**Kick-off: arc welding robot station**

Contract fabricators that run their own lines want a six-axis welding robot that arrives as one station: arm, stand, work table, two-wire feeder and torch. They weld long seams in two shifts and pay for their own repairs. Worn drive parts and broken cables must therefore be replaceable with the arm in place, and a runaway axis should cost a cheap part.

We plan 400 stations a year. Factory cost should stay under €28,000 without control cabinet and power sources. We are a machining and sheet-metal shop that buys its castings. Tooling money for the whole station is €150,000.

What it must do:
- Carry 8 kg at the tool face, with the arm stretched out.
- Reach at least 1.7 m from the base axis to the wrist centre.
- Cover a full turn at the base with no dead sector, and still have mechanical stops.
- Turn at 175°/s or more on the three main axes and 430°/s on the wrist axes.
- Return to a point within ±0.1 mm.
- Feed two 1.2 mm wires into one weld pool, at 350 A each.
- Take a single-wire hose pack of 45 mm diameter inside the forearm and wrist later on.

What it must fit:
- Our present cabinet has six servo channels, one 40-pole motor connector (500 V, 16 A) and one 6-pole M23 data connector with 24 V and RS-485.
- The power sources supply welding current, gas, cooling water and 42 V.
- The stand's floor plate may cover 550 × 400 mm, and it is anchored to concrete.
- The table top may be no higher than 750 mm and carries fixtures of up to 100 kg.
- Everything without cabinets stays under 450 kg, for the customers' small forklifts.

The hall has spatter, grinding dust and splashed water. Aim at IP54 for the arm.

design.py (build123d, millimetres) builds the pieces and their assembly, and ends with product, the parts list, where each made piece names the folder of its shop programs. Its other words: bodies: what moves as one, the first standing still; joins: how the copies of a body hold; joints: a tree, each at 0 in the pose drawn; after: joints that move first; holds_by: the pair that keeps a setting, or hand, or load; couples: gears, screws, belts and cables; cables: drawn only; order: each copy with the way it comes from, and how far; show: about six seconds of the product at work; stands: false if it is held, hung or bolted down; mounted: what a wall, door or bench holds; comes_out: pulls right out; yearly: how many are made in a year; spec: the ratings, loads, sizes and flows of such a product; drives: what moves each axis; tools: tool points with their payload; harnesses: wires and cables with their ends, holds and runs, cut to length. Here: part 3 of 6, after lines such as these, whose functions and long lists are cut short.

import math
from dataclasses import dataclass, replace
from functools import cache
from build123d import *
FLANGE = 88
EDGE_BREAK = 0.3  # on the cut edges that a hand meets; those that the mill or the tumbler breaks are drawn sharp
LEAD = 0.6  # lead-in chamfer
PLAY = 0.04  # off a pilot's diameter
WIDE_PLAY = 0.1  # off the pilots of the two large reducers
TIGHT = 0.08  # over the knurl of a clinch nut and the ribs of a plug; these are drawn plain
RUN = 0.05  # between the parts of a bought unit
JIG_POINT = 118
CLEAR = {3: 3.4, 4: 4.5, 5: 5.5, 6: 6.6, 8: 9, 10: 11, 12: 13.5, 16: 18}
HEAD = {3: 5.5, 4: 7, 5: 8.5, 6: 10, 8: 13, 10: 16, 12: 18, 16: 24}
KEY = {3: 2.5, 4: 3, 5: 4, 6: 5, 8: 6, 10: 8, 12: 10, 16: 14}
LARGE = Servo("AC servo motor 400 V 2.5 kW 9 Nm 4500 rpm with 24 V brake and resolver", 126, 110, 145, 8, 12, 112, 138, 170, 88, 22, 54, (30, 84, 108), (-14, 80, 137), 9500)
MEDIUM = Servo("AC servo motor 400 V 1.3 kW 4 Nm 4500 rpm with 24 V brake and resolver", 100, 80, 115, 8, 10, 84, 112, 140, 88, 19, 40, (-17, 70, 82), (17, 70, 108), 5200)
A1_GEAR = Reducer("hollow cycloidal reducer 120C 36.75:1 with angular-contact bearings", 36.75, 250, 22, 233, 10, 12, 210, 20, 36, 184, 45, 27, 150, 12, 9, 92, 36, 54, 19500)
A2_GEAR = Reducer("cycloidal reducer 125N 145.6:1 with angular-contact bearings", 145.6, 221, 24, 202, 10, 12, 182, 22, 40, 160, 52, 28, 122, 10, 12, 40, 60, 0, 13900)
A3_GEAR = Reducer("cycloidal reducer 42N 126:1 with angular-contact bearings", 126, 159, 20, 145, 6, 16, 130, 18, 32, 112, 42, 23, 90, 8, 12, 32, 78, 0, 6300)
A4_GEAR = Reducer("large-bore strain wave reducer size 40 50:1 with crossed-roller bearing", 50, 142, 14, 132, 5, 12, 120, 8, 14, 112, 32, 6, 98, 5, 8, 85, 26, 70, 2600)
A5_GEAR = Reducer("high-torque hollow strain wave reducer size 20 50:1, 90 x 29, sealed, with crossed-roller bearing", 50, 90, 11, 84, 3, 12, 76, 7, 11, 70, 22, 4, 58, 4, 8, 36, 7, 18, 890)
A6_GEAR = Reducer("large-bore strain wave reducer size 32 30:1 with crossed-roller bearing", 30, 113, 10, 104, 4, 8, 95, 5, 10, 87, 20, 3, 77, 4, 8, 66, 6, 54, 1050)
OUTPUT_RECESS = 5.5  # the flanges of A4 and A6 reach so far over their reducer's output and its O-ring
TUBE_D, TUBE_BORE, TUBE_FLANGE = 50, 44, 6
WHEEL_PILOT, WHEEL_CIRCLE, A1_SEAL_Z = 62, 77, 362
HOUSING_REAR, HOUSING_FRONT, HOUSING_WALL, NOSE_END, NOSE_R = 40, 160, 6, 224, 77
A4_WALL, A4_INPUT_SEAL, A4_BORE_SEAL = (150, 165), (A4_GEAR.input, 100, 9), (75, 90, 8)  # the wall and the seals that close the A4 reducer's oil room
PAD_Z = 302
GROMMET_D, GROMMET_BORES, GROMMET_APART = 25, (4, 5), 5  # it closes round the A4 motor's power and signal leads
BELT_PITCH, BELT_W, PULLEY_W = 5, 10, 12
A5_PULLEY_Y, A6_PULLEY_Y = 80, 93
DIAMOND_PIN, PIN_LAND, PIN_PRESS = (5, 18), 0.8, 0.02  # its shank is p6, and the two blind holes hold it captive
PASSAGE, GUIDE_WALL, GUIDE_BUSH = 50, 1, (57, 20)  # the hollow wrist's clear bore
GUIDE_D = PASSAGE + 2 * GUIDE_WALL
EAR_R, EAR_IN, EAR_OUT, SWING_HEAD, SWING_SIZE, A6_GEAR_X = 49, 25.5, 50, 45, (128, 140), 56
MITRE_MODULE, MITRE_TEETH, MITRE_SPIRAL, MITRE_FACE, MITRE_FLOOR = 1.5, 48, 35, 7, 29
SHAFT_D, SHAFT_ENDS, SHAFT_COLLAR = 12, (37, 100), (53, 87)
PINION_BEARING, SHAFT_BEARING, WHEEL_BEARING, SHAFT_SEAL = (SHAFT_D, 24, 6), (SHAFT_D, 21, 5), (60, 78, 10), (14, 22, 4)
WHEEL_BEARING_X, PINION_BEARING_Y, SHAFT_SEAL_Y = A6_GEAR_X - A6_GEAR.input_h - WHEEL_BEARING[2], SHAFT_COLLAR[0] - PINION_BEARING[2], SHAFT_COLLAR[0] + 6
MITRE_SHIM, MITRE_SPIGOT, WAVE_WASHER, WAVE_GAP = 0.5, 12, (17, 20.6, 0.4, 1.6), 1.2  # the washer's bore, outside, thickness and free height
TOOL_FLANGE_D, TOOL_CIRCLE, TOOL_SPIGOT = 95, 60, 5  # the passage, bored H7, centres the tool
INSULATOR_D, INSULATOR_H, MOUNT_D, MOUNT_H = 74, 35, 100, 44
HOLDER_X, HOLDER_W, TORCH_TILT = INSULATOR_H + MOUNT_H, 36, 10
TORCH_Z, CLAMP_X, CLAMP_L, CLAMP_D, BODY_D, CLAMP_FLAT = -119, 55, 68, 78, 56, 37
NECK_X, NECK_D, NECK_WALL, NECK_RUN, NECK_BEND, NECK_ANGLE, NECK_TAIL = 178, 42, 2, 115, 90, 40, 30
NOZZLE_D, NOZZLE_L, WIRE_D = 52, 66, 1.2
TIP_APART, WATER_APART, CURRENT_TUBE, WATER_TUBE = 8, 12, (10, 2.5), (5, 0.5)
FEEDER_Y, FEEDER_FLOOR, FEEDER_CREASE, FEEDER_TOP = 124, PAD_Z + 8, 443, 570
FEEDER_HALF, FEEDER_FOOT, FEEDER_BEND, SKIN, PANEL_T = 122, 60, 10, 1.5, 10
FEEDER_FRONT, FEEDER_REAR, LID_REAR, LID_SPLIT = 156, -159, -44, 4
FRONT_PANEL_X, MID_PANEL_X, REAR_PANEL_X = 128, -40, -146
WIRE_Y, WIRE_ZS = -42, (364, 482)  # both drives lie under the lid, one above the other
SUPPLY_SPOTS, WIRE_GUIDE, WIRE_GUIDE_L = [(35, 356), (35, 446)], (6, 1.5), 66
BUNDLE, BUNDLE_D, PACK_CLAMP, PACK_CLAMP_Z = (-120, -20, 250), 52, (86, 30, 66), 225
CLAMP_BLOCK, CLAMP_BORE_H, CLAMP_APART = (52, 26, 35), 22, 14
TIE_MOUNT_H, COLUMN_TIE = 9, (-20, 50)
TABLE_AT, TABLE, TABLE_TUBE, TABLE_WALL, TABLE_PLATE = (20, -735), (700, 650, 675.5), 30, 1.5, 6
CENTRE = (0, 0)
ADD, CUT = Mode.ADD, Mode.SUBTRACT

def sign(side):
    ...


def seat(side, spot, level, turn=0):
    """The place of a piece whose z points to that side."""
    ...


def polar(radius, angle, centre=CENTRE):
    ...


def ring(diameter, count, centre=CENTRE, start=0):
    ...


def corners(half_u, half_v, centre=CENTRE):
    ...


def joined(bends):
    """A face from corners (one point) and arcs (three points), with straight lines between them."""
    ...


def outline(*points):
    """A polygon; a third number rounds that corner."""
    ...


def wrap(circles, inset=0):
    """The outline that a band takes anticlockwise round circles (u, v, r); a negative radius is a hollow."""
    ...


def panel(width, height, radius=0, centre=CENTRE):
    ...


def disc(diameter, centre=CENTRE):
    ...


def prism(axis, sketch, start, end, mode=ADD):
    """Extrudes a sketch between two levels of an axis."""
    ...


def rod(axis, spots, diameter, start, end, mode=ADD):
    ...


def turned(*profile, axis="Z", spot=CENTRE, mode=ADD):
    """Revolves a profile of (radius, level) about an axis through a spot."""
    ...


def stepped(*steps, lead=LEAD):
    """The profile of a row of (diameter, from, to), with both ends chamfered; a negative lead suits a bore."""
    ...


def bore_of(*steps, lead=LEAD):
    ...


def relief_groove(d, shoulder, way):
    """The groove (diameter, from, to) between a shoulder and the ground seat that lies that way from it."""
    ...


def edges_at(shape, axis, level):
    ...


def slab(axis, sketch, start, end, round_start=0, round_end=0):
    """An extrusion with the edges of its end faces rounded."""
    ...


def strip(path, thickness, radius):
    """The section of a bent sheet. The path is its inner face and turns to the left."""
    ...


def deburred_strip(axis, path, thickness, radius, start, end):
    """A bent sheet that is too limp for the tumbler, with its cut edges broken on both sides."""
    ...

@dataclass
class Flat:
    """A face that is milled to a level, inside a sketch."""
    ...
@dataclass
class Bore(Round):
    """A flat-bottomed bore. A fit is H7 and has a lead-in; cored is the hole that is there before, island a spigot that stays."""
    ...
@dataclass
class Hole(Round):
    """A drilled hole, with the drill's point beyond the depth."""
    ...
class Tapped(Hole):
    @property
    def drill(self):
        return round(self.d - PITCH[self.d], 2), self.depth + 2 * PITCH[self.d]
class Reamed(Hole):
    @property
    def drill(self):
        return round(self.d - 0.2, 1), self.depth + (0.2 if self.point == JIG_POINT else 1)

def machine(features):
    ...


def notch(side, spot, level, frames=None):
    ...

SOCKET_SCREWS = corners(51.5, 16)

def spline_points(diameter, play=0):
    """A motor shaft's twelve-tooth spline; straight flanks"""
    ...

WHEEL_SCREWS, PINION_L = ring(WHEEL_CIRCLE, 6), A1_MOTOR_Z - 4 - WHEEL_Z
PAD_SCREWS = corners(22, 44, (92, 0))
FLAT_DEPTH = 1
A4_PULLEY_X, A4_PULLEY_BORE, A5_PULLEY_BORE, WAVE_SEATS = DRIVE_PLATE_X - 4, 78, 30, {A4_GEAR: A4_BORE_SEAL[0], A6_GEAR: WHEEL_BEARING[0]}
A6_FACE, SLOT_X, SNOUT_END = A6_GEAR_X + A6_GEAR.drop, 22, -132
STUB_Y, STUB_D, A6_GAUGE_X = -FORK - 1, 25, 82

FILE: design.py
SHAFT_FLATS = [Flat(f"flat for the {name}", "+X", panel(SHAFT_D + 4, high - low, 0, (0, (low + high) / 2)), SHAFT_D / 2 - FLAT_DEPTH - 0.02, stock=FLAT_DEPTH)
               for name, low, high in (("mitre gear", SHAFT_ENDS[0] - 2, PINION_BEARING_Y), ("pulley", A6_PULLEY_Y - 1, SHAFT_ENDS[1] + 2))]
SHAFT_THREADS = [Tapped("end screw", side, [CENTRE], level, 4, 10) for side, level in zip(("-Z", "+Z"), SHAFT_ENDS)]
SHAFT_RELIEFS = [relief_groove(SHAFT_D, shoulder, way) for shoulder, way in zip(SHAFT_COLLAR, (-1, 1))]
SHAFT_GROUND = [(SHAFT_D - 0.01, SHAFT_ENDS[0], SHAFT_RELIEFS[0][1]), (SHAFT_SEAL[0], *SHAFT_COLLAR), (SHAFT_D - 0.01, SHAFT_RELIEFS[1][2], SHAFT_ENDS[1])]


def a6_shaft_blank(stock=0):
    with BuildPart() as shaft:
        inner, collar, outer = [(d + stock, low, high) for d, low, high in SHAFT_GROUND]
        turned((0, SHAFT_ENDS[0]), *stepped(inner, SHAFT_RELIEFS[0], collar, SHAFT_RELIEFS[1], outer, lead=0.4 + stock / 2), (0, SHAFT_ENDS[1]))
    return shaft.part


def make_a6_shaft():
    with BuildPart() as shaft:
        add(a6_shaft_blank())
        machine(SHAFT_FLATS + SHAFT_THREADS)
    return shaft.part


TOOL_SCREWS, TOOL_PIN = ring(TOOL_CIRCLE, 6), polar(TOOL_CIRCLE / 2, 90)
TOOL_FLANGE_CUTS = [
    Hole("reducer screws", "+Z", ring(A6_GEAR.out_circle, A6_GEAR.out_screws, start=22.5), FLANGE, CLEAR[4], 13),
    Bore("screw heads", "+Z", ring(A6_GEAR.out_circle, A6_GEAR.out_screws, start=22.5), FLANGE, 8, 7),
    Tapped("tool screws", "+Z", TOOL_SCREWS, FLANGE, 4, 8),
    Reamed("tool pin", "+Z", [TOOL_PIN], FLANGE, 5, 8),
    notch("-Y", (0, A6_GAUGE_X), -TOOL_FLANGE_D / 2),
]


def tool_flange_blank():
    with BuildPart() as flange:
        turned(*stepped((TOOL_FLANGE_D, A6_FACE - OUTPUT_RECESS, FLANGE)), *bore_of((A6_GEAR.output, A6_FACE - OUTPUT_RECESS, A6_FACE), (PASSAGE, A6_FACE, FLANGE)))
    return flange.part


def make_tool_flange():
    with BuildPart() as flange:
        add(tool_flange_blank())
        machine(TOOL_FLANGE_CUTS)
    return flange.part


# ---------------------------------------------------------------- torch

MOUNT_SCREWS, MOUNT_PINS = ring(36, 4), [(14, 14), (-11, -11)]  # unevenly spaced pins let each part of the torch on one way only
INSULATOR_CUTS = [
    Hole("tool screws", "+Z", TOOL_SCREWS, INSULATOR_H, CLEAR[4], INSULATOR_H + 1),
    Bore("tool screw heads", "+Z", TOOL_SCREWS, INSULATOR_H, 8, 21),
    Tapped("mount screws", "+Z", MOUNT_SCREWS, INSULATOR_H, 6, 17),
    Reamed("mount pins", "+Z", MOUNT_PINS, INSULATOR_H, 5, 8),
    Reamed("tool pin", "-Z", [TOOL_PIN], 0, 5.02, 9),
]


def insulating_flange_blank():
    with BuildPart() as flange:
        turned((0, -TOOL_SPIGOT), *stepped((PASSAGE - PLAY, -TOOL_SPIGOT, 0), (INSULATOR_D, 0, INSULATOR_H)), (0, INSULATOR_H))
    return flange.part


def make_insulating_flange():
    with BuildPart() as flange:
        add(insulating_flange_blank())
        machine(INSULATOR_CUTS)
    return flange.part


TILT, HOLDER_FOOT = Rot(0, -TORCH_TILT, 0), TORCH_Z + CLAMP_FLAT
HOLDER_SCREWS, HOLDER_PINS = [(11, 14), (-11, -14)], [(-11, 19), (11, -14)]
CLAMP_FOOT_SCREWS, CLAMP_FOOT_PINS, BODY_KEY_X = [(84, 5), (110, -5)], [(84, -6), (110, 6)], 62
HOLDER_TOE = [(*polar(math.hypot(x, z), math.degrees(math.atan2(z, x)) + TORCH_TILT), r) for x, z, r in ((78, HOLDER_FOOT + 16, 9), (78, HOLDER_FOOT, 0), (116, HOLDER_FOOT, 0), (116, HOLDER_FOOT + 18, 3))]
HOLDER_SIDE = [(HOLDER_X, 26), (HOLDER_X, -28), *HOLDER_TOE, (100, 26, 6)]
HOLDER_POCKET, HOLDER_POCKET_DEPTH = [(90, -27, 4.5), (97, -56, 4.5), (119, -52, 4.5), (111, -24, 4.5)], 4
HOLDER_EYE = (95, 0)
HOLDER_CUTS = [
    Bore("round field", "+Y", [HOLDER_EYE], HOLDER_W / 2, 26, 0.5),
    Hole("gauge point", "+Y", [HOLDER_EYE], HOLDER_W / 2, 12, 5),
    Hole("mount screws", "-X", HOLDER_SCREWS, HOLDER_X, CLEAR[6], 14),
    Bore("mount screw heads", "+X", HOLDER_SCREWS, HOLDER_X + 42, 10.5, 30),
    Tapped("clamp screws", "-Z", CLAMP_FOOT_SCREWS, HOLDER_FOOT, 5, 15, [TILT]),
    Reamed("mount pins", "-X", HOLDER_PINS, HOLDER_X, 5.02, 8, point=JIG_POINT),
    Reamed("clamp pins", "-Z", CLAMP_FOOT_PINS, HOLDER_FOOT, 5, 9, [TILT], point=JIG_POINT),
]


def torch_holder_blank():
    return slab("Y", outline(*HOLDER_SIDE), -HOLDER_W / 2, HOLDER_W / 2)


def make_torch_holder():
    with BuildPart() as holder:
        add(torch_holder_blank())
        machine(HOLDER_CUTS)
        prism("Y", outline(*HOLDER_POCKET), HOLDER_W / 2 - HOLDER_POCKET_DEPTH, HOLDER_W / 2, CUT)
    return holder.part


PINCH_SCREWS, PINCH_SEAT, SLIT, CLAMP_GROOVE = corners(33, 10, (0, 44)), 14.5, 2, (CLAMP_D - 2, 12, 14)
(FOOT_HOLES, FOOT_PIN_HOLES), FOOT_GRIP = ([(y, x - CLAMP_X) for x, y in spots] for spots in (CLAMP_FOOT_SCREWS, CLAMP_FOOT_PINS)), 3.5
TORCH_CLAMP_CUTS = [
    Flat("holder seat", "+Y", panel(40, CLAMP_L + 4, 0, (0, CLAMP_L / 2)), CLAMP_FLAT, stock=CLAMP_D / 2 - CLAMP_FLAT),
    Hole("holder screws", "+Y", FOOT_HOLES, CLAMP_FLAT, CLEAR[5], FOOT_GRIP + 1),
    Reamed("holder pins", "+Y", FOOT_PIN_HOLES, CLAMP_FLAT, 5.02, 12),
    Reamed("key pin", "+Y", [(0, BODY_KEY_X - CLAMP_X)], CLAMP_FLAT, 5, 11),
    Bore("holder screw heads", "-Y", FOOT_HOLES, BODY_D / 2 - 3, 9.5, CLAMP_FLAT - FOOT_GRIP - BODY_D / 2 + 3),
    Bore("pinch screw heads", "+Y", PINCH_SCREWS, 28, 8, 28 - PINCH_SEAT),
    Hole("pinch screw shanks", "+Y", PINCH_SCREWS, PINCH_SEAT, CLEAR[4], PINCH_SEAT),
]
CLAMP_CAP_CUTS = [Tapped("pinch screws", "+Y", PINCH_SCREWS, -SLIT / 2, 4, 11.2)]
CLAMP_JOINTS = {side: Flat("joint face", side, panel(CLAMP_D + 2, CLAMP_L + 4, 0, (0, CLAMP_L / 2)), -sign(side) * SLIT / 2, stock=(CLAMP_D + SLIT) / 2) for side in ("-Y", "+Y")}


def torch_clamp_blank():
    with BuildPart() as clamp:
        turned(*stepped((CLAMP_D, 0, CLAMP_GROOVE[1]), CLAMP_GROOVE, (CLAMP_D, CLAMP_GROOVE[2], CLAMP_L), lead=1), *bore_of((BODY_D, 0, CLAMP_L)))
    return clamp.part


def make_torch_clamp():
    """The half that stays on the holder. The torch is laid into it sideways, with its hose pack on."""
    with BuildPart() as clamp:
        add(torch_clamp_blank())
        machine([CLAMP_JOINTS["-Y"], *TORCH_CLAMP_CUTS])
    return clamp.part


def make_clamp_cap():
    with BuildPart() as cap:
        add(torch_clamp_blank())
        machine([CLAMP_JOINTS["+Y"], *CLAMP_CAP_CUTS])
    return cap.part


BEND_END = (NECK_RUN + NECK_BEND * math.sin(math.radians(NECK_ANGLE)), NECK_BEND * (1 - math.cos(math.radians(NECK_ANGLE))))
NECK_TIP = polar(NECK_TAIL, NECK_ANGLE, BEND_END)


def neck_tube(d, wall, inward=0, back=0, front=0):
    """A tube that follows the neck's bend, so far inward of its middle and so far beyond its two ends."""
    radius = NECK_BEND - inward
    end = polar(radius, NECK_ANGLE - 90, (NECK_RUN, radius))
    with BuildPart() as tube:
        with BuildLine(Plane.XZ):
            Line((-back, 0), (NECK_RUN, 0))
            RadiusArc((NECK_RUN, 0), end, -radius)
            Line(end, polar(NECK_TAIL + front, NECK_ANGLE, end))
        with BuildSketch(Plane.YZ.offset(-back)):
            Circle(d / 2)
            Circle(d / 2 - wall, mode=CUT)
        sweep()
    return tube.part


# Inside the neck, two copper tubes carry current and wire liners to the tips, two carry water to the head and back, and the gas flows round them
HEAD_D, HEAD_L, HEAD_SPIGOT, HEAD_COLLAR, NECK_SEAT = 40, 24, 10, 5, NECK_D - 2 * NECK_WALL - 0.1
GALLERY, WATER_Z, WATER_SEAT = (34, 8, 21), 14, 8
SLEEVE_D, DIFFUSER_Z, TIP_Z, TIP_THREAD, TIP_L = 13, 30, 48, 7, 21
PLUG_L, PLUG_RIM, STUB_L, NECK_KEY_X = 16, 3, 20, 8
TIP_SPOTS, WATER_SPOTS, GAS_SPOTS, GAS_INLET = [(0, TIP_APART), (0, -TIP_APART)], [(WATER_APART, 0), (-WATER_APART, 0)], corners(10.5, 7.5), (10, 10)
NECK_TUBES = {"Current tube": (*CURRENT_TUBE, 0, STUB_L, TIP_Z), "Flow tube": (*WATER_TUBE, -WATER_APART, STUB_L - 5, WATER_SEAT - HEAD_SPIGOT), "Return tube": (*WATER_TUBE, WATER_APART, STUB_L - 5, WATER_SEAT - HEAD_SPIGOT)}

WATER_BORE, LINER_BORE = (d - 2 * wall for d, wall in (WATER_TUBE, CURRENT_TUBE))
NECK_END_PLACE = Pos(NECK_TIP[0], 0, NECK_TIP[1]) * Rot(0, 90 - NECK_ANGLE, 0)
NECK_CUTS = [Reamed("key pin", "-Y", [(NECK_KEY_X, 0)], -NECK_D / 2, 4, 4)]


def make_torch_neck():
    with BuildPart() as neck:
        add(neck_tube(NECK_D, NECK_WALL))
        machine(NECK_CUTS)
    return neck.part


def make_current_tube():
    """Its bend keeps it from turning when a tip is tightened."""
    with BuildPart() as tube:
        add(neck_tube(*NECK_TUBES["Current tube"]))
        machine([Bore("tip thread", "+Z", [CENTRE], TIP_Z, 6, TIP_THREAD + 2, [NECK_END_PLACE])])
    return tube.part


def make_flow_tube():
    return neck_tube(*NECK_TUBES["Flow tube"])


def make_return_tube():
    return neck_tube(*NECK_TUBES["Return tube"])


NECK_PLUG_CUTS = [
    *[Hole(name, "-Z", spots, -PLUG_RIM, d, PLUG_RIM + PLUG_L + 1)
      for name, spots, d in (("current tubes", TIP_SPOTS, CURRENT_TUBE[0] + 0.1), ("water tubes", WATER_SPOTS, WATER_TUBE[0] + 0.1), ("gas way", [GAS_INLET], 5))],
    Hole("key pin", "-Y", [(0, NECK_KEY_X)], -NECK_SEAT / 2, 4, 3.2),
]


def neck_plug_blank():
    with BuildPart() as plug:
        turned((0, -PLUG_RIM), *stepped((NECK_D - 0.2, -PLUG_RIM, 0), (NECK_SEAT, 0, PLUG_L)), (0, PLUG_L))
    return plug.part


def make_neck_plug():
    with BuildPart() as plug:
        add(neck_plug_blank())
        machine(NECK_PLUG_CUTS)
    return plug.part


HEAD_CUTS = [
    Reamed("insulator seats", "-Z", TIP_SPOTS, -HEAD_SPIGOT, SLEEVE_D, HEAD_L + HEAD_SPIGOT + 1),
    Hole("gas ways", "-Z", GAS_SPOTS, -HEAD_SPIGOT, 3.5, HEAD_L + HEAD_SPIGOT + 1),
    Hole("water tube seats", "-Z", WATER_SPOTS, -HEAD_SPIGOT, WATER_TUBE[0] + 0.1, WATER_SEAT),
    Hole("water ways", "-Z", WATER_SPOTS, -HEAD_SPIGOT, WATER_BORE, HEAD_SPIGOT + WATER_Z + 2.5, point=JIG_POINT),
    Hole("water ports", "+X", [(0, WATER_Z)], GALLERY[0] / 2, WATER_BORE + 0.5, GALLERY[0] / 2 - WATER_APART + 1, [Rot(0, 0, 0), Rot(0, 0, 180)], point=JIG_POINT),
]


def torch_head_blank():
    with BuildPart() as head:
        turned((0, -HEAD_SPIGOT), *stepped((NECK_SEAT, -HEAD_SPIGOT, 0), (NOZZLE_D - 2, 0, HEAD_COLLAR), (HEAD_D, HEAD_COLLAR, GALLERY[1]), GALLERY, (HEAD_D, GALLERY[2], HEAD_L)), (0, HEAD_L))
    return head.part


def make_torch_head():
    """The water runs both ways round its gallery. At 1.5 l/min it warms by 8 K with 800 W from the nozzle and, through the alumina, from the tips."""
    with BuildPart() as head:
        add(torch_head_blank())
        machine(HEAD_CUTS)
    return head.part


NOZZLE_THREAD, NOZZLE_PITCH, NOZZLE_REGISTER, JACKET_L = 46, 1.5, 4, HEAD_L - HEAD_COLLAR
NOZZLE_BORE = NOZZLE_THREAD - 1.6


def make_water_jacket():
    """It closes the head's gallery, and carries the nozzle's thread."""
    with BuildPart() as jacket:
        turned(*stepped((NOZZLE_THREAD, 0, JACKET_L), lead=1), *bore_of((HEAD_D + 0.1, 0, JACKET_L), lead=0.4))
    return jacket.part


def make_gas_diffuser():
    """The head's four jets strike it; 35 l/min leave its eighteen holes at under 5 m/s."""
    with BuildPart() as diffuser:
        rod("Z", [CENTRE], NOZZLE_BORE - 0.4, 0, 1)
        rod("Z", TIP_SPOTS, SLEEVE_D, 0, 1, CUT)
        rod("Z", ring(37, 16, start=11.25) + ring(22, 2), 3, 0, 1, CUT)
    return diffuser.part


TIP_D, TIP_SHANK, TIP_BORE, TIP_MOUTH, TIP_CONE, TIP_RELIEF = 8, 14, WIRE_D + 0.2, 3.6, 60, (4.6, -2, 0)
TIP_FLATS = [Flat("spanner flat", side, panel(TIP_D + 4, TIP_L, 0, (0, TIP_L / 2 + 3)), sign(side) * 3.5, stock=TIP_D / 2 - 3.5) for side in ("+X", "-X")]


def contact_tip_blank():
    with BuildPart() as tip:
        bore, mouth, root, relief, r = TIP_BORE / 2, TIP_MOUTH / 2, TIP_RELIEF[0] / 2, TIP_RELIEF[1], TIP_D / 2
        turned((mouth, -TIP_THREAD), (root, -TIP_THREAD), (3, 0.7 - TIP_THREAD), (3, relief), (root, relief), (root, 0), (r, 0), (r, TIP_SHANK), (2.5, TIP_L),
               (bore, TIP_L), (bore, (mouth - bore) / math.tan(math.radians(TIP_CONE / 2)) - TIP_THREAD))
    return tip.part


def make_contact_tip():
    """The usual M6 x 28 tip; a cone leads the wire in."""
    with BuildPart() as tip:
        add(contact_tip_blank())
        machine(TIP_FLATS)
    return tip.part


def gas_nozzle_blank():
    with BuildPart() as nozzle:
        r, inner, register = NOZZLE_D / 2, NOZZLE_BORE / 2, NOZZLE_THREAD / 2 + 0.1
        turned((r - 1, 0), (r, 1), (r, 38), (18, NOZZLE_L), (16, NOZZLE_L), (inner, 38), (inner, NOZZLE_REGISTER), (register, NOZZLE_REGISTER), (register, LEAD), (register + LEAD, 0))
    return nozzle.part


def make_gas_nozzle():
    with BuildPart() as nozzle:
        add(gas_nozzle_blank())
        rod("Z", [CENTRE], NOZZLE_THREAD, 0, JACKET_L + 3, CUT)
    return nozzle.part


# ---------------------------------------------------------------- feeder: y is measured from its centre wall

FEEDER_SIDE = [(FEEDER_FOOT, FEEDER_FLOOR), (FEEDER_HALF, FEEDER_CREASE), (FEEDER_HALF, FEEDER_TOP)]
FEEDER_SLANT = math.degrees(math.atan2(FEEDER_CREASE - FEEDER_FLOOR, FEEDER_HALF - FEEDER_FOOT))
COVER_PATH = [polar(7, FEEDER_SLANT, FEEDER_SIDE[0]), *FEEDER_SIDE[1:], (LID_SPLIT + 1, FEEDER_TOP)]
LID_PATH = [(LID_SPLIT - 1, FEEDER_TOP), *[(-y, z) for y, z in COVER_PATH[2::-1]]]
HINGES, HINGE_SCREWS, CLINCH_HOLE = [(-4, LID_SPLIT), (88, LID_SPLIT)], [(13, 16), (-13, 16), (0, -18), (0, -38)], 5.4
RIB_XS, RIB_Y = (-40, 10), 51
FLOOR_SCREWS = {"front": [(FRONT_PANEL_X + 5, -40), (FRONT_PANEL_X + 5, 40)], "wall": [(-20, 0), (80, 0)], "ribs": [(x + PANEL_T / 2, RIB_Y) for x in RIB_XS]}
WALL_SCREWS = [(0, FEEDER_FLOOR + 95), (0, FEEDER_TOP - 40)]
WIRES, DRIVE_X, WIRE_DRIVE_SCREWS = [(WIRE_Y, z) for z in WIRE_ZS], 35, [(-43, -30), (43, 30)]
FEED_MOTOR, FEED_MOTOR_D, WALL_NOTCH = (-12, 18), 60, (42, 32)  # motors, current bars and gas valves reach through the wall to the closed side
CONTROL_SOCKETS = [(46, 538), (92, 532)]
COUPLINGS = [(94, 472), (72, 405), (44, 338), (54, 440)]


def skin_screws(x, way, top=True):
    """The places of the screws that hold a side's sheet to the panel at x."""
    spots = [(polar(22, FEEDER_SLANT, FEEDER_SIDE[0]), FEEDER_SLANT - 90), (polar(128, FEEDER_SLANT, FEEDER_SIDE[0]), FEEDER_SLANT - 90), ((FEEDER_HALF, FEEDER_TOP - 40), 0), ((FEEDER_HALF - 24, FEEDER_TOP), 90)]
    return [Pos(x + PANEL_T / 2, way * y, z) * Rot(way * (angle - 90), 0, 0) for (y, z), angle in (spots if top else spots[:1])]


REAR_FIXINGS = [*skin_screws(REAR_PANEL_X, 1), Pos(REAR_PANEL_X + PANEL_T / 2, 28, FEEDER_TOP)]
COVER_FIXINGS = skin_screws(FRONT_PANEL_X, 1) + REAR_FIXINGS + [place for x in RIB_XS for place in skin_screws(x, 1, top=False)]
LID_FIXINGS = skin_screws(FRONT_PANEL_X, -1, top=False) + skin_screws(MID_PANEL_X, -1, top=False)
PACK_Y, PACK_T, PACK_FACE = BUNDLE[1] - FEEDER_Y, 4, BUNDLE[0] + PACK_CLAMP[2] / 2
PACK_PATH = [(PAD_Z - PACK_CLAMP_Z + PACK_CLAMP[1] / 2, PACK_T), (PACK_T, PACK_T), (PACK_T, 60)][::-1]
PACK_BRACKET = Plane((PACK_FACE, PACK_Y, PAD_Z), x_dir=(0, -1, 0), z_dir=(1, 0, 0)).location
PACK_FOOT_SCREWS, PACK_CLAMP_SCREWS = [(-28, 40), (28, 40)], [(-33, 0), (33, 0)]
PACK_BRACKET_CUTS = [Hole("foot screws", "-Y", PACK_FOOT_SCREWS, 0, CLEAR[6], PACK_T + 1), Hole("clamp screws", "-Z", [(x, PAD_Z - PACK_CLAMP_Z) for x, _ in PACK_CLAMP_SCREWS], 0, CLEAR[6], PACK_T + 1)]
FEEDER_PLATE_CUTS = [
    Hole("pad screws", "+Z", [(x, y - FEEDER_Y) for x, y in PAD_SCREWS], FEEDER_FLOOR, CLEAR[8], 9),
    Hole("feeder screws", "+Z", sum(FLOOR_SCREWS.values(), []), FEEDER_FLOOR, CLEAR[5], 9),
    Hole("bracket screws", "+Y", PACK_FOOT_SCREWS, 0, CLEAR[6], 9, [PACK_BRACKET]),
]


def feeder_plate_blank():
    return slab("Z", outline((-60, 62, 8), (-60, PACK_Y - PACK_CLAMP[0] / 2, 8), (52, -FEEDER_Y - 58), (166, -FEEDER_Y - 58, 8), (166, 62, 8)), PAD_Z, FEEDER_FLOOR)


def make_feeder_plate():
    with BuildPart() as plate:
        add(feeder_plate_blank())
        machine(FEEDER_PLATE_CUTS)
    return plate.part


def make_pack_bracket():
    """It hangs under the feeder plate and carries the interconnecting hose pack."""
    with BuildPart() as bracket:
        prism("X", strip(PACK_PATH, PACK_T, PACK_T), -PACK_CLAMP[0] / 2, PACK_CLAMP[0] / 2)
        machine(PACK_BRACKET_CUTS)
    return bracket.part


def edge_threads(frames):
    return Tapped("skin screws", "+Z", [CENTRE], 0, 4, 12, frames)


def side_points(way):
    return [(way * y, z, radius) for (y, z), radius in zip(FEEDER_SIDE, (0, FEEDER_BEND, FEEDER_BEND))]


FRONT_PANEL_CUTS = [
    Hole("wall screws", "+X", WALL_SCREWS, FRONT_PANEL_X + PANEL_T, CLEAR[5], PANEL_T + 1),
    Tapped("floor screws", "-Z", FLOOR_SCREWS["front"], FEEDER_FLOOR, 5, 19),
    edge_threads(skin_screws(FRONT_PANEL_X, 1) + skin_screws(FRONT_PANEL_X, -1, top=False)),
]


def front_panel_blank():
    with BuildPart() as plate:
        span = FRONT_PANEL_X, FRONT_PANEL_X + PANEL_T
        prism("X", outline(*side_points(1), *side_points(-1)[::-1]), *span)
        rod("X", WIRES, 30, *span, CUT)
        rod("X", CONTROL_SOCKETS, 24, *span, CUT)
        rod("X", COUPLINGS, 14, *span, CUT)
    return plate.part


def make_feeder_front():
    with BuildPart() as plate:
        add(front_panel_blank())
        machine(FRONT_PANEL_CUTS)
    return plate.part


def half_panel_blank(x, way):
    with BuildPart() as plate:
        prism("X", outline(*side_points(way), (-PANEL_T / 2, FEEDER_TOP), (-PANEL_T / 2, FEEDER_FLOOR)), x, x + PANEL_T)
        rod("X", *((SUPPLY_SPOTS, 40) if way > 0 else (WIRES, 14)), x, x + PANEL_T, CUT)
    return plate.part


REAR_PANEL_CUTS = [Hole("wall screws", "-X", WALL_SCREWS, REAR_PANEL_X, CLEAR[5], PANEL_T + 1), edge_threads(REAR_FIXINGS)]
MID_SCREWS = [(MID_PANEL_X + PANEL_T / 2, z) for _, z in WALL_SCREWS]
MID_PANEL_CUTS = [Tapped("wall screws", "+Y", MID_SCREWS, -PANEL_T / 2, 5, 17), edge_threads(skin_screws(MID_PANEL_X, -1, top=False))]


def make_feeder_rear():
    with BuildPart() as plate:
        add(half_panel_blank(REAR_PANEL_X, 1))
        machine(REAR_PANEL_CUTS)
    return plate.part


def make_feeder_bulkhead():
    with BuildPart() as plate:
        add(half_panel_blank(MID_PANEL_X, -1))
        machine(MID_PANEL_CUTS)
    return plate.part


FEEDER_RIB_CUTS = [Tapped("floor screw", "-Z", [(PANEL_T / 2, RIB_Y)], FEEDER_FLOOR, 5, 19), edge_threads(skin_screws(0, 1, top=False))]


def feeder_rib_blank():
    top = polar(40, FEEDER_SLANT, FEEDER_SIDE[0])
    return slab("X", outline((RIB_Y - 8, FEEDER_FLOOR), FEEDER_SIDE[0], top, (RIB_Y - 8, top[1], 8)), 0, PANEL_T)


def make_feeder_rib():
    with BuildPart() as rib:
        add(feeder_rib_blank())
        machine(FEEDER_RIB_CUTS)
    return rib.part


STEM_D, BAR, BAR_DROP = 16, (24, 16), 52
CURRENT_BAR_CUTS = [Hole("stem", "+Y", [CENTRE], BAR[1] / 2, STEM_D + 0.5, BAR[1] + 1), Tapped("terminal", "-Z", [CENTRE], -BAR_DROP, 8, 21, point=JIG_POINT)]


def current_bar_blank():
    return slab("Z", panel(*BAR), -BAR_DROP, 15)


def make_current_bar():
    """A nut clamps it on a torch connector's stem; the welding cable's lug is screwed to its other end, behind the wall."""
    with BuildPart() as bar:
        add(current_bar_blank())
        machine(CURRENT_BAR_CUTS)
    return bar.part


WIRE_DRIVES = [seat("-Y", (DRIVE_X, z), -PANEL_T / 2) for z in WIRE_ZS]
FEEDER_WALL_CUTS = [
    Tapped("front screws", "+X", WALL_SCREWS, FRONT_PANEL_X, 5, 17),
    Tapped("rear screws", "-X", WALL_SCREWS, REAR_PANEL_X + PANEL_T, 5, 17),
    Tapped("floor screws", "-Z", FLOOR_SCREWS["wall"], FEEDER_FLOOR, 5, 19),
    Hole("bulkhead screws", "+Y", MID_SCREWS, PANEL_T / 2, CLEAR[5], PANEL_T + 1),
    Tapped("drive screws", "+Y", [(DRIVE_X + u, z + v) for u, v in WIRE_DRIVE_SCREWS for z in WIRE_ZS], PANEL_T / 2, 4, PANEL_T + 2),
]


def feeder_wall_blank():
    with BuildPart() as wall:
        rear, span = REAR_PANEL_X + PANEL_T, (-PANEL_T / 2, PANEL_T / 2)
        prism("Y", outline((rear, FEEDER_FLOOR), (FRONT_PANEL_X, FEEDER_FLOOR), (FRONT_PANEL_X, FEEDER_TOP), (rear, FEEDER_TOP)), *span)
        for z in WIRE_ZS:
            rod("Y", [(DRIVE_X + FEED_MOTOR[0], z + FEED_MOTOR[1])], FEED_MOTOR_D + 1, *span, CUT)
            prism("Y", panel(2 * WALL_NOTCH[0], WALL_NOTCH[1], 3, (FRONT_PANEL_X, z)), *span, CUT)
    return wall.part


def make_feeder_wall():
    with BuildPart() as wall:
        add(feeder_wall_blank())
        machine(FEEDER_WALL_CUTS)
    return wall.part


def make_short_wire_guide():
    with BuildPart() as guide:
        rod("Z", [CENTRE], WIRE_GUIDE[0], 0, WIRE_GUIDE_L)
        rod("Z", [CENTRE], WIRE_GUIDE[0] - 2 * WIRE_GUIDE[1], 0, WIRE_GUIDE_L, CUT)
    return guide.part


def hinge_fixings(way):
    return [Pos(x + u, y + v, FEEDER_TOP) for x, y in HINGES for u, v in HINGE_SCREWS if v * way > 0]


def skin_holes(fixings, way):
    return [Hole("screws", "+Z", [CENTRE], SKIN, CLEAR[4], SKIN + 1, fixings), Hole("clinch nuts", "+Z", [CENTRE], SKIN, CLINCH_HOLE, SKIN + 1, hinge_fixings(way))]


FEEDER_COVER_CUTS, FEEDER_LID_CUTS = skin_holes(COVER_FIXINGS + [Pos(-52, 0, 0) * COVER_FIXINGS[1] * Pos(0, -6, 0)], 1), skin_holes(LID_FIXINGS, -1)


def make_feeder_cover():
    with BuildPart() as cover:
        add(deburred_strip("X", COVER_PATH, SKIN, FEEDER_BEND, FEEDER_REAR, FEEDER_FRONT))
        machine(FEEDER_COVER_CUTS)
    return cover.part


def make_feeder_lid():
    with BuildPart() as lid:
        add(deburred_strip("X", LID_PATH, SKIN, FEEDER_BEND, LID_REAR, FEEDER_FRONT))
        machine(FEEDER_LID_CUTS)
    return lid.part


GRIP_PATH, GRIP_W = [(-14, SKIN), (-SKIN, SKIN), (-SKIN, 32)], 48


def make_lid_grip():
    with BuildPart() as grip:
        prism("X", strip(GRIP_PATH, SKIN, SKIN), 0, GRIP_W)
    return grip.part


# ---------------------------------------------------------------- table

TABLE_BARS = {"leg": TABLE[2], "long rail": TABLE[0] - 2 * TABLE_TUBE, "short rail": TABLE[1] - 2 * TABLE_TUBE}


def table_bar(name):
    with BuildPart() as bar:
        prism("Z", panel(TABLE_TUBE, TABLE_TUBE), 0, TABLE_BARS[name])
        prism("Z", panel(TABLE_TUBE - 2 * TABLE_WALL, TABLE_TUBE - 2 * TABLE_WALL), 0, TABLE_BARS[name], CUT)
    return bar.part


def make_table_leg():
    return table_bar("leg")


def make_table_long_rail():
    return table_bar("long rail")


def make_table_short_rail():
    return table_bar("short rail")


def make_table_top():
    with BuildPart() as top:
        prism("Z", panel(*TABLE[:2], 3), 0, TABLE_PLATE)
        chamfer(edges_at(top, "Z", TABLE_PLATE), EDGE_BREAK)
    return top.part

# ---------------------------------------------------------------- bought parts

@cache
def make_screw(d, length, button=False):
    with BuildPart() as screw:
        r, high = (0.95 * d, 0.55 * d) if button else (HEAD[d] / 2, d)
        crown = [(r, 0.15 * high), (0.8 * r, 0.6 * high), (0.5 * r, high)] if button else [(r, 0.9 * high), (0.9 * r, high)]
        turned((0, -length), (d / 2 - 0.4, -length), (d / 2, 0.4 - length), (d / 2, 0), (r, 0), *crown, (0, high))
        prism("Z", outline(*ring(KEY[d] * (0.95 if button else 1.15), 6)), 0.45 * high, high, CUT)
    return screw.part


@cache
def make_ring(bore, outer, width):
    """A washer, or a ring of a bearing."""
    with BuildPart() as part:
        turned((bore / 2, 0), (outer / 2, 0), (outer / 2, width), (bore / 2, width))
    return part.part


@cache
def make_pin(d, length):
    with BuildPart() as pin:
        turned((0, 0), *stepped((d, 0, length)), (0, length))
    return pin.part


def make_diamond_pin(d, length):
    """Its lower half is pressed in. The upper half bears on two lands, and leaves room along x."""
    with BuildPart() as pin:
        add(make_pin(d + PIN_PRESS, length))
        prism("Z", disc(2 * d) - disc(d), length / 2, length, CUT)
        half = [(PIN_LAND / 2, -d), (PIN_LAND / 2, -d / 2), (0.35 * d, 0), (PIN_LAND / 2, d / 2), (PIN_LAND / 2, d), (d, 0)]
        for way in (1, -1):
            prism("Z", outline(*[(way * x, way * y) for x, y in half]), length / 2, length, CUT)
    return pin.part


def make_set_screw(d, length):
    with BuildPart() as screw:
        turned((0, -length), (0.38 * d, -length), (d / 2, 0.12 * d - length), (d / 2, 0), (0, 0))
        prism("Z", outline(*ring(0.58 * d, 6)), -0.4 * length, 0, CUT)
    return screw.part


@cache
def make_stop_nut():
    """M6, with a nylon insert."""
    with BuildPart() as nut:
        prism("Z", outline(*ring(11.5, 6)), 0, 5.2)
        turned((0, 5.2), (4.7, 5.2), (4, 7), (0, 7))
        rod("Z", [CENTRE], 6, 0, 7, CUT)
    return nut.part


def make_o_ring(bore, cord):
    with BuildPart() as seal:
        Torus((bore + cord) / 2, cord / 2)
    return seal.part


def make_lip_seal(shaft, outer, width):
    with BuildPart() as seal:
        r, rim, t = shaft / 2, outer / 2 + 0.1, min(2, width / 3)
        turned((r + t / 2, 0), (rim, 0), (rim, width), (rim - t, width), (rim - t, t), (r + 1.25 * t, t), (r + t, width - t / 2), (r + 0.3 * t, width - t / 2), (r - 0.2, width - 1.25 * t))
    return seal.part


def make_wave_washer():
    """Three waves, at their free height about z = 0."""
    bore, outer, thickness, free = WAVE_WASHER
    with BuildPart() as washer:
        rims = [Edge.make_spline([(*polar(d / 2, angle), ((free - thickness) * math.cos(math.radians(3 * angle)) - thickness) / 2) for angle in range(0, 360, 15)], periodic=True, parameters=list(range(25)))
                for d in (bore, outer)]
        add(Solid.extrude(Face.make_surface_from_curves(*rims), (0, 0, thickness)))
    return washer.part


def servo_section(motor):
    """A square whose corners are fluted for the flange screws."""
    half, flute = motor.square / 2 - 0.5, motor.circle / math.sqrt(8) - HEAD[motor.screw] / 2 - 1.5
    quarter = [(half, flute, 1.5), (flute, flute, 0.7 * motor.screw), (flute, half, 1.5)]
    return outline(*[(*polar(math.hypot(u, v), 90 * k + math.degrees(math.atan2(v, u))), r) for k in range(4) for u, v, r in quarter])


def servo_socket(motor, mouth, size):
    """Large motors have angled round sockets that look toward the flange, small ones a flat header."""
    x, y, z = mouth
    with BuildPart() as socket:
        if motor.shoulder:
            prism("Y", panel(*size, 1, (x, z)), 22, y)
        else:
            add(slab("Z", disc(22, (x, y)), z, z + 29, round_end=4))
            prism("Y", panel(20, 20, 4, (x, z + 16)), 30, y)
    return socket.part


def servo_holes(motor):
    spots = ring(motor.circle, 4, start=45)
    return [Tapped("flange", "-Z", spots, 0, motor.screw, motor.flange) if motor.shoulder else Hole("flange", "-Z", spots, 0, CLEAR[motor.screw], motor.flange)]


@cache
def make_stator(motor):
    with BuildPart() as stator:
        prism("Z", panel(motor.square, motor.square, 12), 0, motor.flange)
        rod("Z", [CENTRE], motor.pilot - PLAY, -3, 0)
        prism("Z", servo_section(motor), motor.flange, motor.stator)
        for way in () if motor.shoulder else (1, -1):  # the screwed side plates
            half, width, middle = motor.square / 2 - 0.5, 0.56 * motor.square, (0, (motor.flange + motor.stator) / 2)
            length = motor.stator - motor.flange - 14
            prism("X", panel(width, length, 3, middle), way * half, way * (half + 0.6))
            rod("X", corners(width / 2 - 4, length / 2 - 4, middle), 4.5, way * half, way * (half + 1.8))
        rod("Z", [CENTRE], motor.shaft + 3 + 2 * RUN, -3, motor.stator, CUT)
        rod("Z", [CENTRE], motor.square / 2 + 1, 16 - RUN, motor.stator - 10 + RUN, CUT)
        machine(servo_holes(motor))
    return stator.part


@cache
def make_brake(motor):
    with BuildPart() as brake:
        add(slab("Z", servo_section(motor), motor.stator, motor.brake, 1, 1))
        add(servo_socket(motor, motor.power, (17, 13)))
        rod("Z", [CENTRE], motor.shaft + 4, motor.stator, motor.brake, CUT)
        rod("Z", [CENTRE], 0.55 * motor.square + 1, motor.stator + 7.7, motor.stator + 12.3, CUT)
    return brake.part


@cache
def make_resolver(motor):
    with BuildPart() as resolver:
        r, low, top = motor.cap / 2, motor.brake, motor.length
        turned((motor.shaft + 0.5, low), (r, low), (r, top - 4, 3), (0.4 * r, top - 4), (0.4 * r, top, 1.5), (0, top), (0, top - 8), (motor.shaft + 0.5, top - 8))
        prism("Z", panel(0.5 * r, 0.06 * r), top - 1.5, top, CUT)  # the cap over the shaft's end is slotted
        add(servo_socket(motor, motor.signal, (15, 10)))
    return resolver.part


def shaft_thread(motor):
    return [Tapped("shaft end", "-Z", [CENTRE], -motor.reach, 4 if motor.shoulder else 6, 16)]


@cache
def make_rotor(motor):
    with BuildPart() as rotor:
        journal, stator, shoulder = motor.shaft + 3, motor.stator, -(motor.shoulder or 4)
        steps = [(journal, shoulder, 16), (motor.square / 2, 16, stator - 10), (journal, stator - 10, stator + 8), (0.55 * motor.square, stator + 8, stator + 12),
                 (journal, stator + 12, motor.brake + 2), (2 * motor.shaft, motor.brake + 2, motor.length - 10)]
        turned((0, shoulder), *stepped(*steps, lead=0.4), (0, motor.length - 10))
        if motor.shoulder:
            prism("Z", flatted(motor.shaft - 0.02), -motor.reach, shoulder)
        else:
            prism("Z", outline(*spline_points(motor.shaft, 2 * PLAY)), -motor.reach, shoulder)
        machine(shaft_thread(motor))
    return rotor.part


TUBE_SEAL, THIN_CORD = (GUIDE_D, 62, 7), 1.5
O_RING_GROOVES = {3: (2.4, 4, 5), THIN_CORD: (1.15, 2.1, 3)}  # by the cord: depth, width, and what the ring's bore is under the pilot
PILOT_RINGS = {A1_GEAR: (3, 8), A2_GEAR: (3, 8), A3_GEAR: (3, 8), A5_GEAR: (THIN_CORD, 3.5)}  # cord and level
OUTPUT_RINGS = {gear: (THIN_CORD, OUTPUT_RECESS / 2 - gear.drop) for gear in (A4_GEAR, A6_GEAR)}


def ring_groove(radius, cord, level):
    depth, width, _ = O_RING_GROOVES[cord]
    return [(radius, level - width / 2), (radius - depth, level - width / 2), (radius - depth, level + width / 2), (radius, level + width / 2)]


def pilot_play(gear):
    return WIDE_PLAY if gear in (A1_GEAR, A2_GEAR) else PLAY


def make_reducer_case(gear):
    with BuildPart() as case:
        inner, pilot = gear.output / 2 + RUN, (gear.pilot - pilot_play(gear)) / 2
        skirt = [(inner, -gear.skirt), (gear.pilot / 2, -gear.skirt), (gear.pilot / 2, -gear.flange)] if gear.skirt > gear.flange else [(inner, -gear.flange)]
        groove = ring_groove(pilot, *PILOT_RINGS[gear]) if gear in PILOT_RINGS else []
        turned(*skirt, (gear.outer / 2, -gear.flange), (gear.outer / 2, 0), (pilot, 0), *groove, (pilot, gear.pilot_h - LEAD), (pilot - LEAD, gear.pilot_h), (inner, gear.pilot_h),
               (inner, RUN - 3), (inner + 2, RUN - 3), (inner + 2, 3 - RUN - gear.flange), (inner, 3 - RUN - gear.flange))
        rod("Z", ring(gear.circle, gear.screws), CLEAR[gear.screw], -gear.flange, 0, CUT)
        if gear is A5_GEAR:  # its shaft seal parts its grease from the mitre gears' oil
            prism("Z", disc(gear.output + 2) - disc(gear.input + 2 * RUN), gear.rise + 0.5, gear.pilot_h)
    return case.part


def output_threads(gear):
    return [Tapped("output", "-Z", ring(gear.out_circle, gear.out_screws), -gear.drop, gear.out_screw, 2 * gear.out_screw + 2)]


def input_foot(gear):
    return -0.6 * gear.drop


def make_reducer_output(gear):
    with BuildPart() as output:
        r, inner, foot = (gear.output - pilot_play(gear)) / 2, gear.input / 2 + RUN, input_foot(gear)
        bore = {A4_GEAR: A4_BORE_SEAL[0] + 8, A5_GEAR: 34, A6_GEAR: TUBE_SEAL[1]}.get(gear, gear.bore) / 2
        groove = ring_groove(r, *OUTPUT_RINGS[gear]) if gear in OUTPUT_RINGS else []
        turned((bore, -gear.drop), (r - LEAD, -gear.drop), (r, LEAD - gear.drop), *groove, (r, 3 - gear.flange), (r + 2, 3 - gear.flange), (r + 2, -3), (r, -3), (r, gear.rise),
               (inner, gear.rise), (inner, foot + 4 + RUN), (inner + 1, foot + 4 + RUN), (inner + 1, foot - RUN), (bore, foot - RUN))
        if gear is A4_GEAR:
            machine([Bore("seal seat", "-Z", [CENTRE], -gear.drop, A4_BORE_SEAL[1], A4_BORE_SEAL[2] + 1, fit=True)])
        machine(output_threads(gear))
    return output.part


CENTRE_GEAR_THREADS = [Tapped("wheel", "+Z", WHEEL_SCREWS, A1_GEAR.input_h, 6, 12)]


def make_reducer_input(gear):
    """The centre gear of A1, the splined input gears of A2 and A3, the wave generators of the wrist."""
    with BuildPart() as shaft:
        r, foot, top = gear.input / 2, input_foot(gear), gear.input_h
        turned((0, foot), (r + 1, foot), (r + 1, foot + 4), (r, foot + 4), (r, top - LEAD), (r - LEAD, top), (0, top))
        if gear is A1_GEAR:
            rod("Z", [CENTRE], WHEEL_PILOT - PLAY, top, top + 6)
            machine(CENTRE_GEAR_THREADS)
        elif gear is A5_GEAR:
            pulley, end = EAR_OUT - A5_PULLEY_Y, EAR_OUT - A5_PULLEY_Y - PULLEY_W
            turned((0, end), *stepped((A5_PULLEY_BORE - PLAY, end, pulley), (33, pulley, foot + 1), lead=0.4), (0, foot + 1))
            prism("Z", panel(4, 20, 0, (A5_PULLEY_BORE / 2 - FLAT_DEPTH + 1.98, 0)), end, pulley, CUT)
            rod("Z", [CENTRE], PINION_BEARING[1], EAR_OUT - SHAFT_COLLAR[0], top, CUT)
            rod("Z", [CENTRE], SHAFT_SEAL[1], EAR_OUT - SHAFT_SEAL_Y, top, CUT)
            rod("Z", [CENTRE], SHAFT_BEARING[1], end, EAR_OUT - SHAFT_COLLAR[1] + WAVE_GAP, CUT)
        elif gear.bore:
            rod("Z", [CENTRE], WAVE_SEATS[gear], foot if gear is A4_GEAR else top - MITRE_SPIGOT - 1, top, CUT)
        else:
            motor = LARGE if gear is A2_GEAR else MEDIUM
            prism("Z", outline(*spline_points(motor.shaft)), top + 4 - motor.reach, top, CUT)
        if gear.bore:
            rod("Z", [CENTRE], gear.bore, -60, 60, CUT)
    return shaft.part


def flatted(d):
    """A bore with a flat."""
    across = d / 2 - FLAT_DEPTH
    half = math.sqrt(d * d / 4 - across * across)
    return joined([[Vector(across, half), Vector(-d / 2, 0), Vector(across, -half)]])


def pulley_r(teeth):
    return teeth * BELT_PITCH / (2 * math.pi) - 0.57  # HTD 5M


def pulley_threads(teeth, bore):
    """Two set screws, one of them on the flat."""
    return [Tapped("set screw", side, [(0, 8)], pulley_r(teeth), 4, pulley_r(teeth) - bore / 2 + FLAT_DEPTH + 0.5) for side in ("+X", "+Y")]


def make_pulley(teeth, bore, hub=(0, 0), seat_h=None, flanges=False):
    """Its bore is flatted. On a solid shaft it is sunk to seat_h for the end screw; hub is a diameter and a length below it. Only a motor's pulley has flanges, so the belt slides off the other."""
    with BuildPart() as pulley:
        r, step = pulley_r(teeth), 360 / teeth
        prism("Z", joined([[Vector(*polar(radius, step * (k + share))) for radius, share in ((r, -0.31), (r - 1.9, 0), (r, 0.31))] for k in range(teeth)]), 0, PULLEY_W)
        for low in (0, PULLEY_W - 0.8) if flanges else ():
            rod("Z", [CENTRE], 2 * r + 3.6, low, low + 0.8)
        if hub[1]:
            rod("Z", [CENTRE], hub[0], -hub[1], 0)
        prism("Z", flatted(bore), -hub[1], PULLEY_W, CUT)
        if seat_h is None:
            machine(pulley_threads(teeth, bore))
        else:
            rod("Z", [CENTRE], 19, seat_h, PULLEY_W, CUT)
    return pulley.part


def make_belt(teeth, distance):
    """From the driven pulley at the origin to the motor's along x; the belt's teeth are left off"""
    with BuildPart() as belt:
        wheels = [(0, 0, pulley_r(teeth[1])), (distance, 0, pulley_r(teeth[0]))]
        prism("Z", wrap(wheels, -1.7), 1, 1 + BELT_W)
        prism("Z", wrap(wheels), 1, 1 + BELT_W, CUT)
    return belt.part

def make_mitre_gear(hollow):
    """The cone's apex is the origin. The hollow one sits in the A6 wave generator's hub, the other on the A6 shaft; their spirals are of opposite hands."""
    with BuildPart() as gear:
        pitch, slant = MITRE_MODULE * MITRE_TEETH / 2, math.sqrt(0.5)
        toe = 1 - MITRE_FACE * slant / pitch
        root = (pitch - 1.25 * MITRE_MODULE * slant, pitch + 1.25 * MITRE_MODULE * slant)
        cone = [(root[0] * toe - 2, root[1] * toe + 2), (root[0] * toe, root[1] * toe), root, (root[0] - 2, root[1] + 2)]
        if hollow:
            collar, hub = WHEEL_BEARING_X - MITRE_SHIM, WHEEL_BEARING_X + WHEEL_BEARING[2]
            spigot = stepped((WHEEL_BEARING[0] + 0.01, collar, hub - 0.5), (WAVE_SEATS[A6_GEAR] - PLAY, hub - 0.5, hub + MITRE_SPIGOT))
            turned((A6_GEAR.bore / 2, cone[0][1]), *cone[:3], (cone[-1][0], collar), (spigot[1][0], collar), *spigot[2:], (A6_GEAR.bore / 2, hub + MITRE_SPIGOT))
        else:
            face, hub = SHAFT_ENDS[0] - 0.2, PINION_BEARING_Y - MITRE_SHIM
            turned((0, face), (20, face), *cone, (24, 41.5), (10.5, 41.5), (10.5, hub - 1), (7.5, hub), (0, hub))
            prism("Z", flatted(SHAFT_D), 30, hub, CUT)
        flank = [(-2.2, 1.6), (-1, 1.38), (0, 1.08), (MITRE_MODULE, 0.46)]
        heel = [Vector(pitch + high * slant, way * half, pitch - high * slant) for way in (1, -1) for high, half in flank[::way]]
        twist = math.degrees(math.tan(math.radians(MITRE_SPIRAL)) / slant) * (1 if hollow else -1)
        shares = (0.998, (1 + toe) / 2, toe + 0.002)
        tooth = Solid.make_loft([Rot(0, 0, twist * math.log(share / shares[1])) * Wire.make_polygon([corner * share for corner in heel]) for share in shares])
        with PolarLocations(0, MITRE_TEETH):
            add(tooth)
    return gear.part


def make_eye_bolt():
    with BuildPart() as bolt:
        turned((0, -17), (5, -17), (5, 0), (12.5, 0), (12.5, 3), (7, 9), (0, 9))
        with Locations(Pos(0, 0, 22.5) * Rot(90, 0, 0)):
            Torus(17.5, 5)
    return bolt.part


@cache
def make_stud_part(thread, reach, d, high, key=0):
    """A round head on a thread."""
    with BuildPart() as part:
        turned((0, -reach), (thread / 2 - 0.5, -reach), (thread / 2, 0.5 - reach), (thread / 2, 0), (d / 2, 0), (d / 2, high, d / 10), (0, high))
        if key:
            prism("Z", outline(*ring(1.15 * key, 6)), high - 5, high, CUT)
    return part.part


def make_cartridge(reach):
    with BuildPart() as part:
        add(make_stud_part(6, 8, 13, 8))
        turned((0, -reach), (1.5, 1.5 - reach), (1.5, 0), (0, 0))
    return part.part


def make_pack_clamp():
    """It stands on z = 0; its two halves are drawn as one"""
    with BuildPart() as clamp:
        prism("Z", panel(*PACK_CLAMP[:2], 4), 0, PACK_CLAMP[2])
        rod("Y", [(0, PACK_CLAMP[2] / 2)], BUNDLE_D, -20, 20, CUT)
        rod("Z", PACK_CLAMP_SCREWS, CLEAR[6], 0, PACK_CLAMP[2], CUT)
    return clamp.part


@cache
def make_cable_clamp(bores):
    """A twin clamp that stands on z = 0; the bundles run along y. Its two halves are drawn as one"""
    with BuildPart() as clamp:
        prism("Z", panel(*CLAMP_BLOCK[:2], 3), 0, CLAMP_BLOCK[2])
        for way, bore in zip((1, -1), bores):
            rod("Y", [(way * CLAMP_APART, CLAMP_BORE_H)], bore, -20, 20, CUT)
        rod("Z", [CENTRE], CLEAR[6], 0, CLAMP_BLOCK[2], CUT)
    return clamp.part


@cache
def make_tie_mount():
    """The bundle runs along x over its bridge."""
    with BuildPart() as mount:
        prism("Z", panel(13, 8, 2), 0, TIE_MOUNT_H)
        prism("Y", panel(7, 3.5, 0, (0, TIE_MOUNT_H - 3.75)), -5, 5, CUT)
        rod("Z", [CENTRE], 5, -7, 0)
    return mount.part


@cache
def make_grommet(hole, bore, wall, lip=2, radius=1.5):
    with BuildPart() as grommet:
        r, inner = hole / 2, bore / 2
        turned((inner, -lip, radius), (r + 1, -lip), (r + 1, 0), (r, 0), (r, wall), (r + 4, wall), (r + 4, wall + lip, 1), (inner, wall + lip, radius))
    return grommet.part


def make_split_grommet():
    """It goes round two leads once their plugs are through the hole. Its slit is drawn shut"""
    with BuildPart() as grommet:
        add(make_grommet(GROMMET_D, 0, HOUSING_WALL, radius=0))
        for way, bore in zip((1, -1), GROMMET_BORES):
            rod("Z", [(way * GROMMET_APART, 0)], bore, -HOUSING_WALL, 2 * HOUSING_WALL, CUT)
    return grommet.part


@cache
def make_tube_bush():
    with BuildPart() as bush:
        r = (TUBE_BORE + TIGHT) / 2
        turned((r - 2, -8, 1.5), (r, -8), (r, 0), (TUBE_D / 2, 0), (TUBE_D / 2, 5), (r - 2, 5, 4.5))
    return bush.part


@cache
def make_fitting(bore, *steps):
    """A round socket, gland, coupling, bush or plug from a row of (diameter, from, to); its shoulder is z = 0."""
    with BuildPart() as fitting:
        turned((bore / 2, steps[0][1]), *stepped(*steps), (bore / 2, steps[-1][2]))
    return fitting.part


@cache
def make_lock_nut(thread):
    with BuildPart() as nut:
        prism("Z", outline(*ring(1.15 * (thread + 6), 6)), 0, 4)
        rod("Z", [CENTRE], thread, 0, 4, CUT)
    return nut.part


def make_motor_socket():
    with BuildPart() as socket:
        prism("Z", panel(113, 43, 4), 0, 4)
        prism("Z", panel(93, 43, 5), 4, 28)
        prism("Z", panel(85, 35, 3), 14, 28, CUT)
        prism("Z", panel(80, 33, 3), -14, 0)
        rod("Z", SOCKET_SCREWS, CLEAR[4], 0, 4, CUT)
    return socket.part


MOUNT_THREADS = [Tapped("holder", "+Z", HOLDER_SCREWS, MOUNT_H, 6, 14)]


def make_collision_mount():
    with BuildPart() as mount:
        r = MOUNT_D / 2
        bellows = [spot for low in (9, 16.5, 24) for spot in ((r - 2, low), (r + 7, low + 1.5, 1), (r + 7, low + 4, 1), (r - 2, low + 5.5))]
        turned((0, 0), (r - 1, 0), (r, 1), (r, 8), *bellows, (r, 31), (r, 37, 2), (36, 39), (34, MOUNT_H), (0, MOUNT_H))
        add(slab("Y", disc(12, (0, MOUNT_H + 1)), 28, 44, round_end=2))  # the switch's plug
        machine([Hole("screws", "-Z", MOUNT_SCREWS, 0, CLEAR[6], 12), Bore("heads", "+Z", MOUNT_SCREWS, MOUNT_H, 11, MOUNT_H - 10), *MOUNT_THREADS,
                 Reamed("mount pins", "-Z", MOUNT_PINS, 0, 5.02, 8), Reamed("holder pins", "+Z", HOLDER_PINS, MOUNT_H, 5, 8)])
    return mount.part


SWITCH_SOCKET = Rot(0, 0, 150) * seat("+X", (0, CLAMP_X - 8), 27.4)
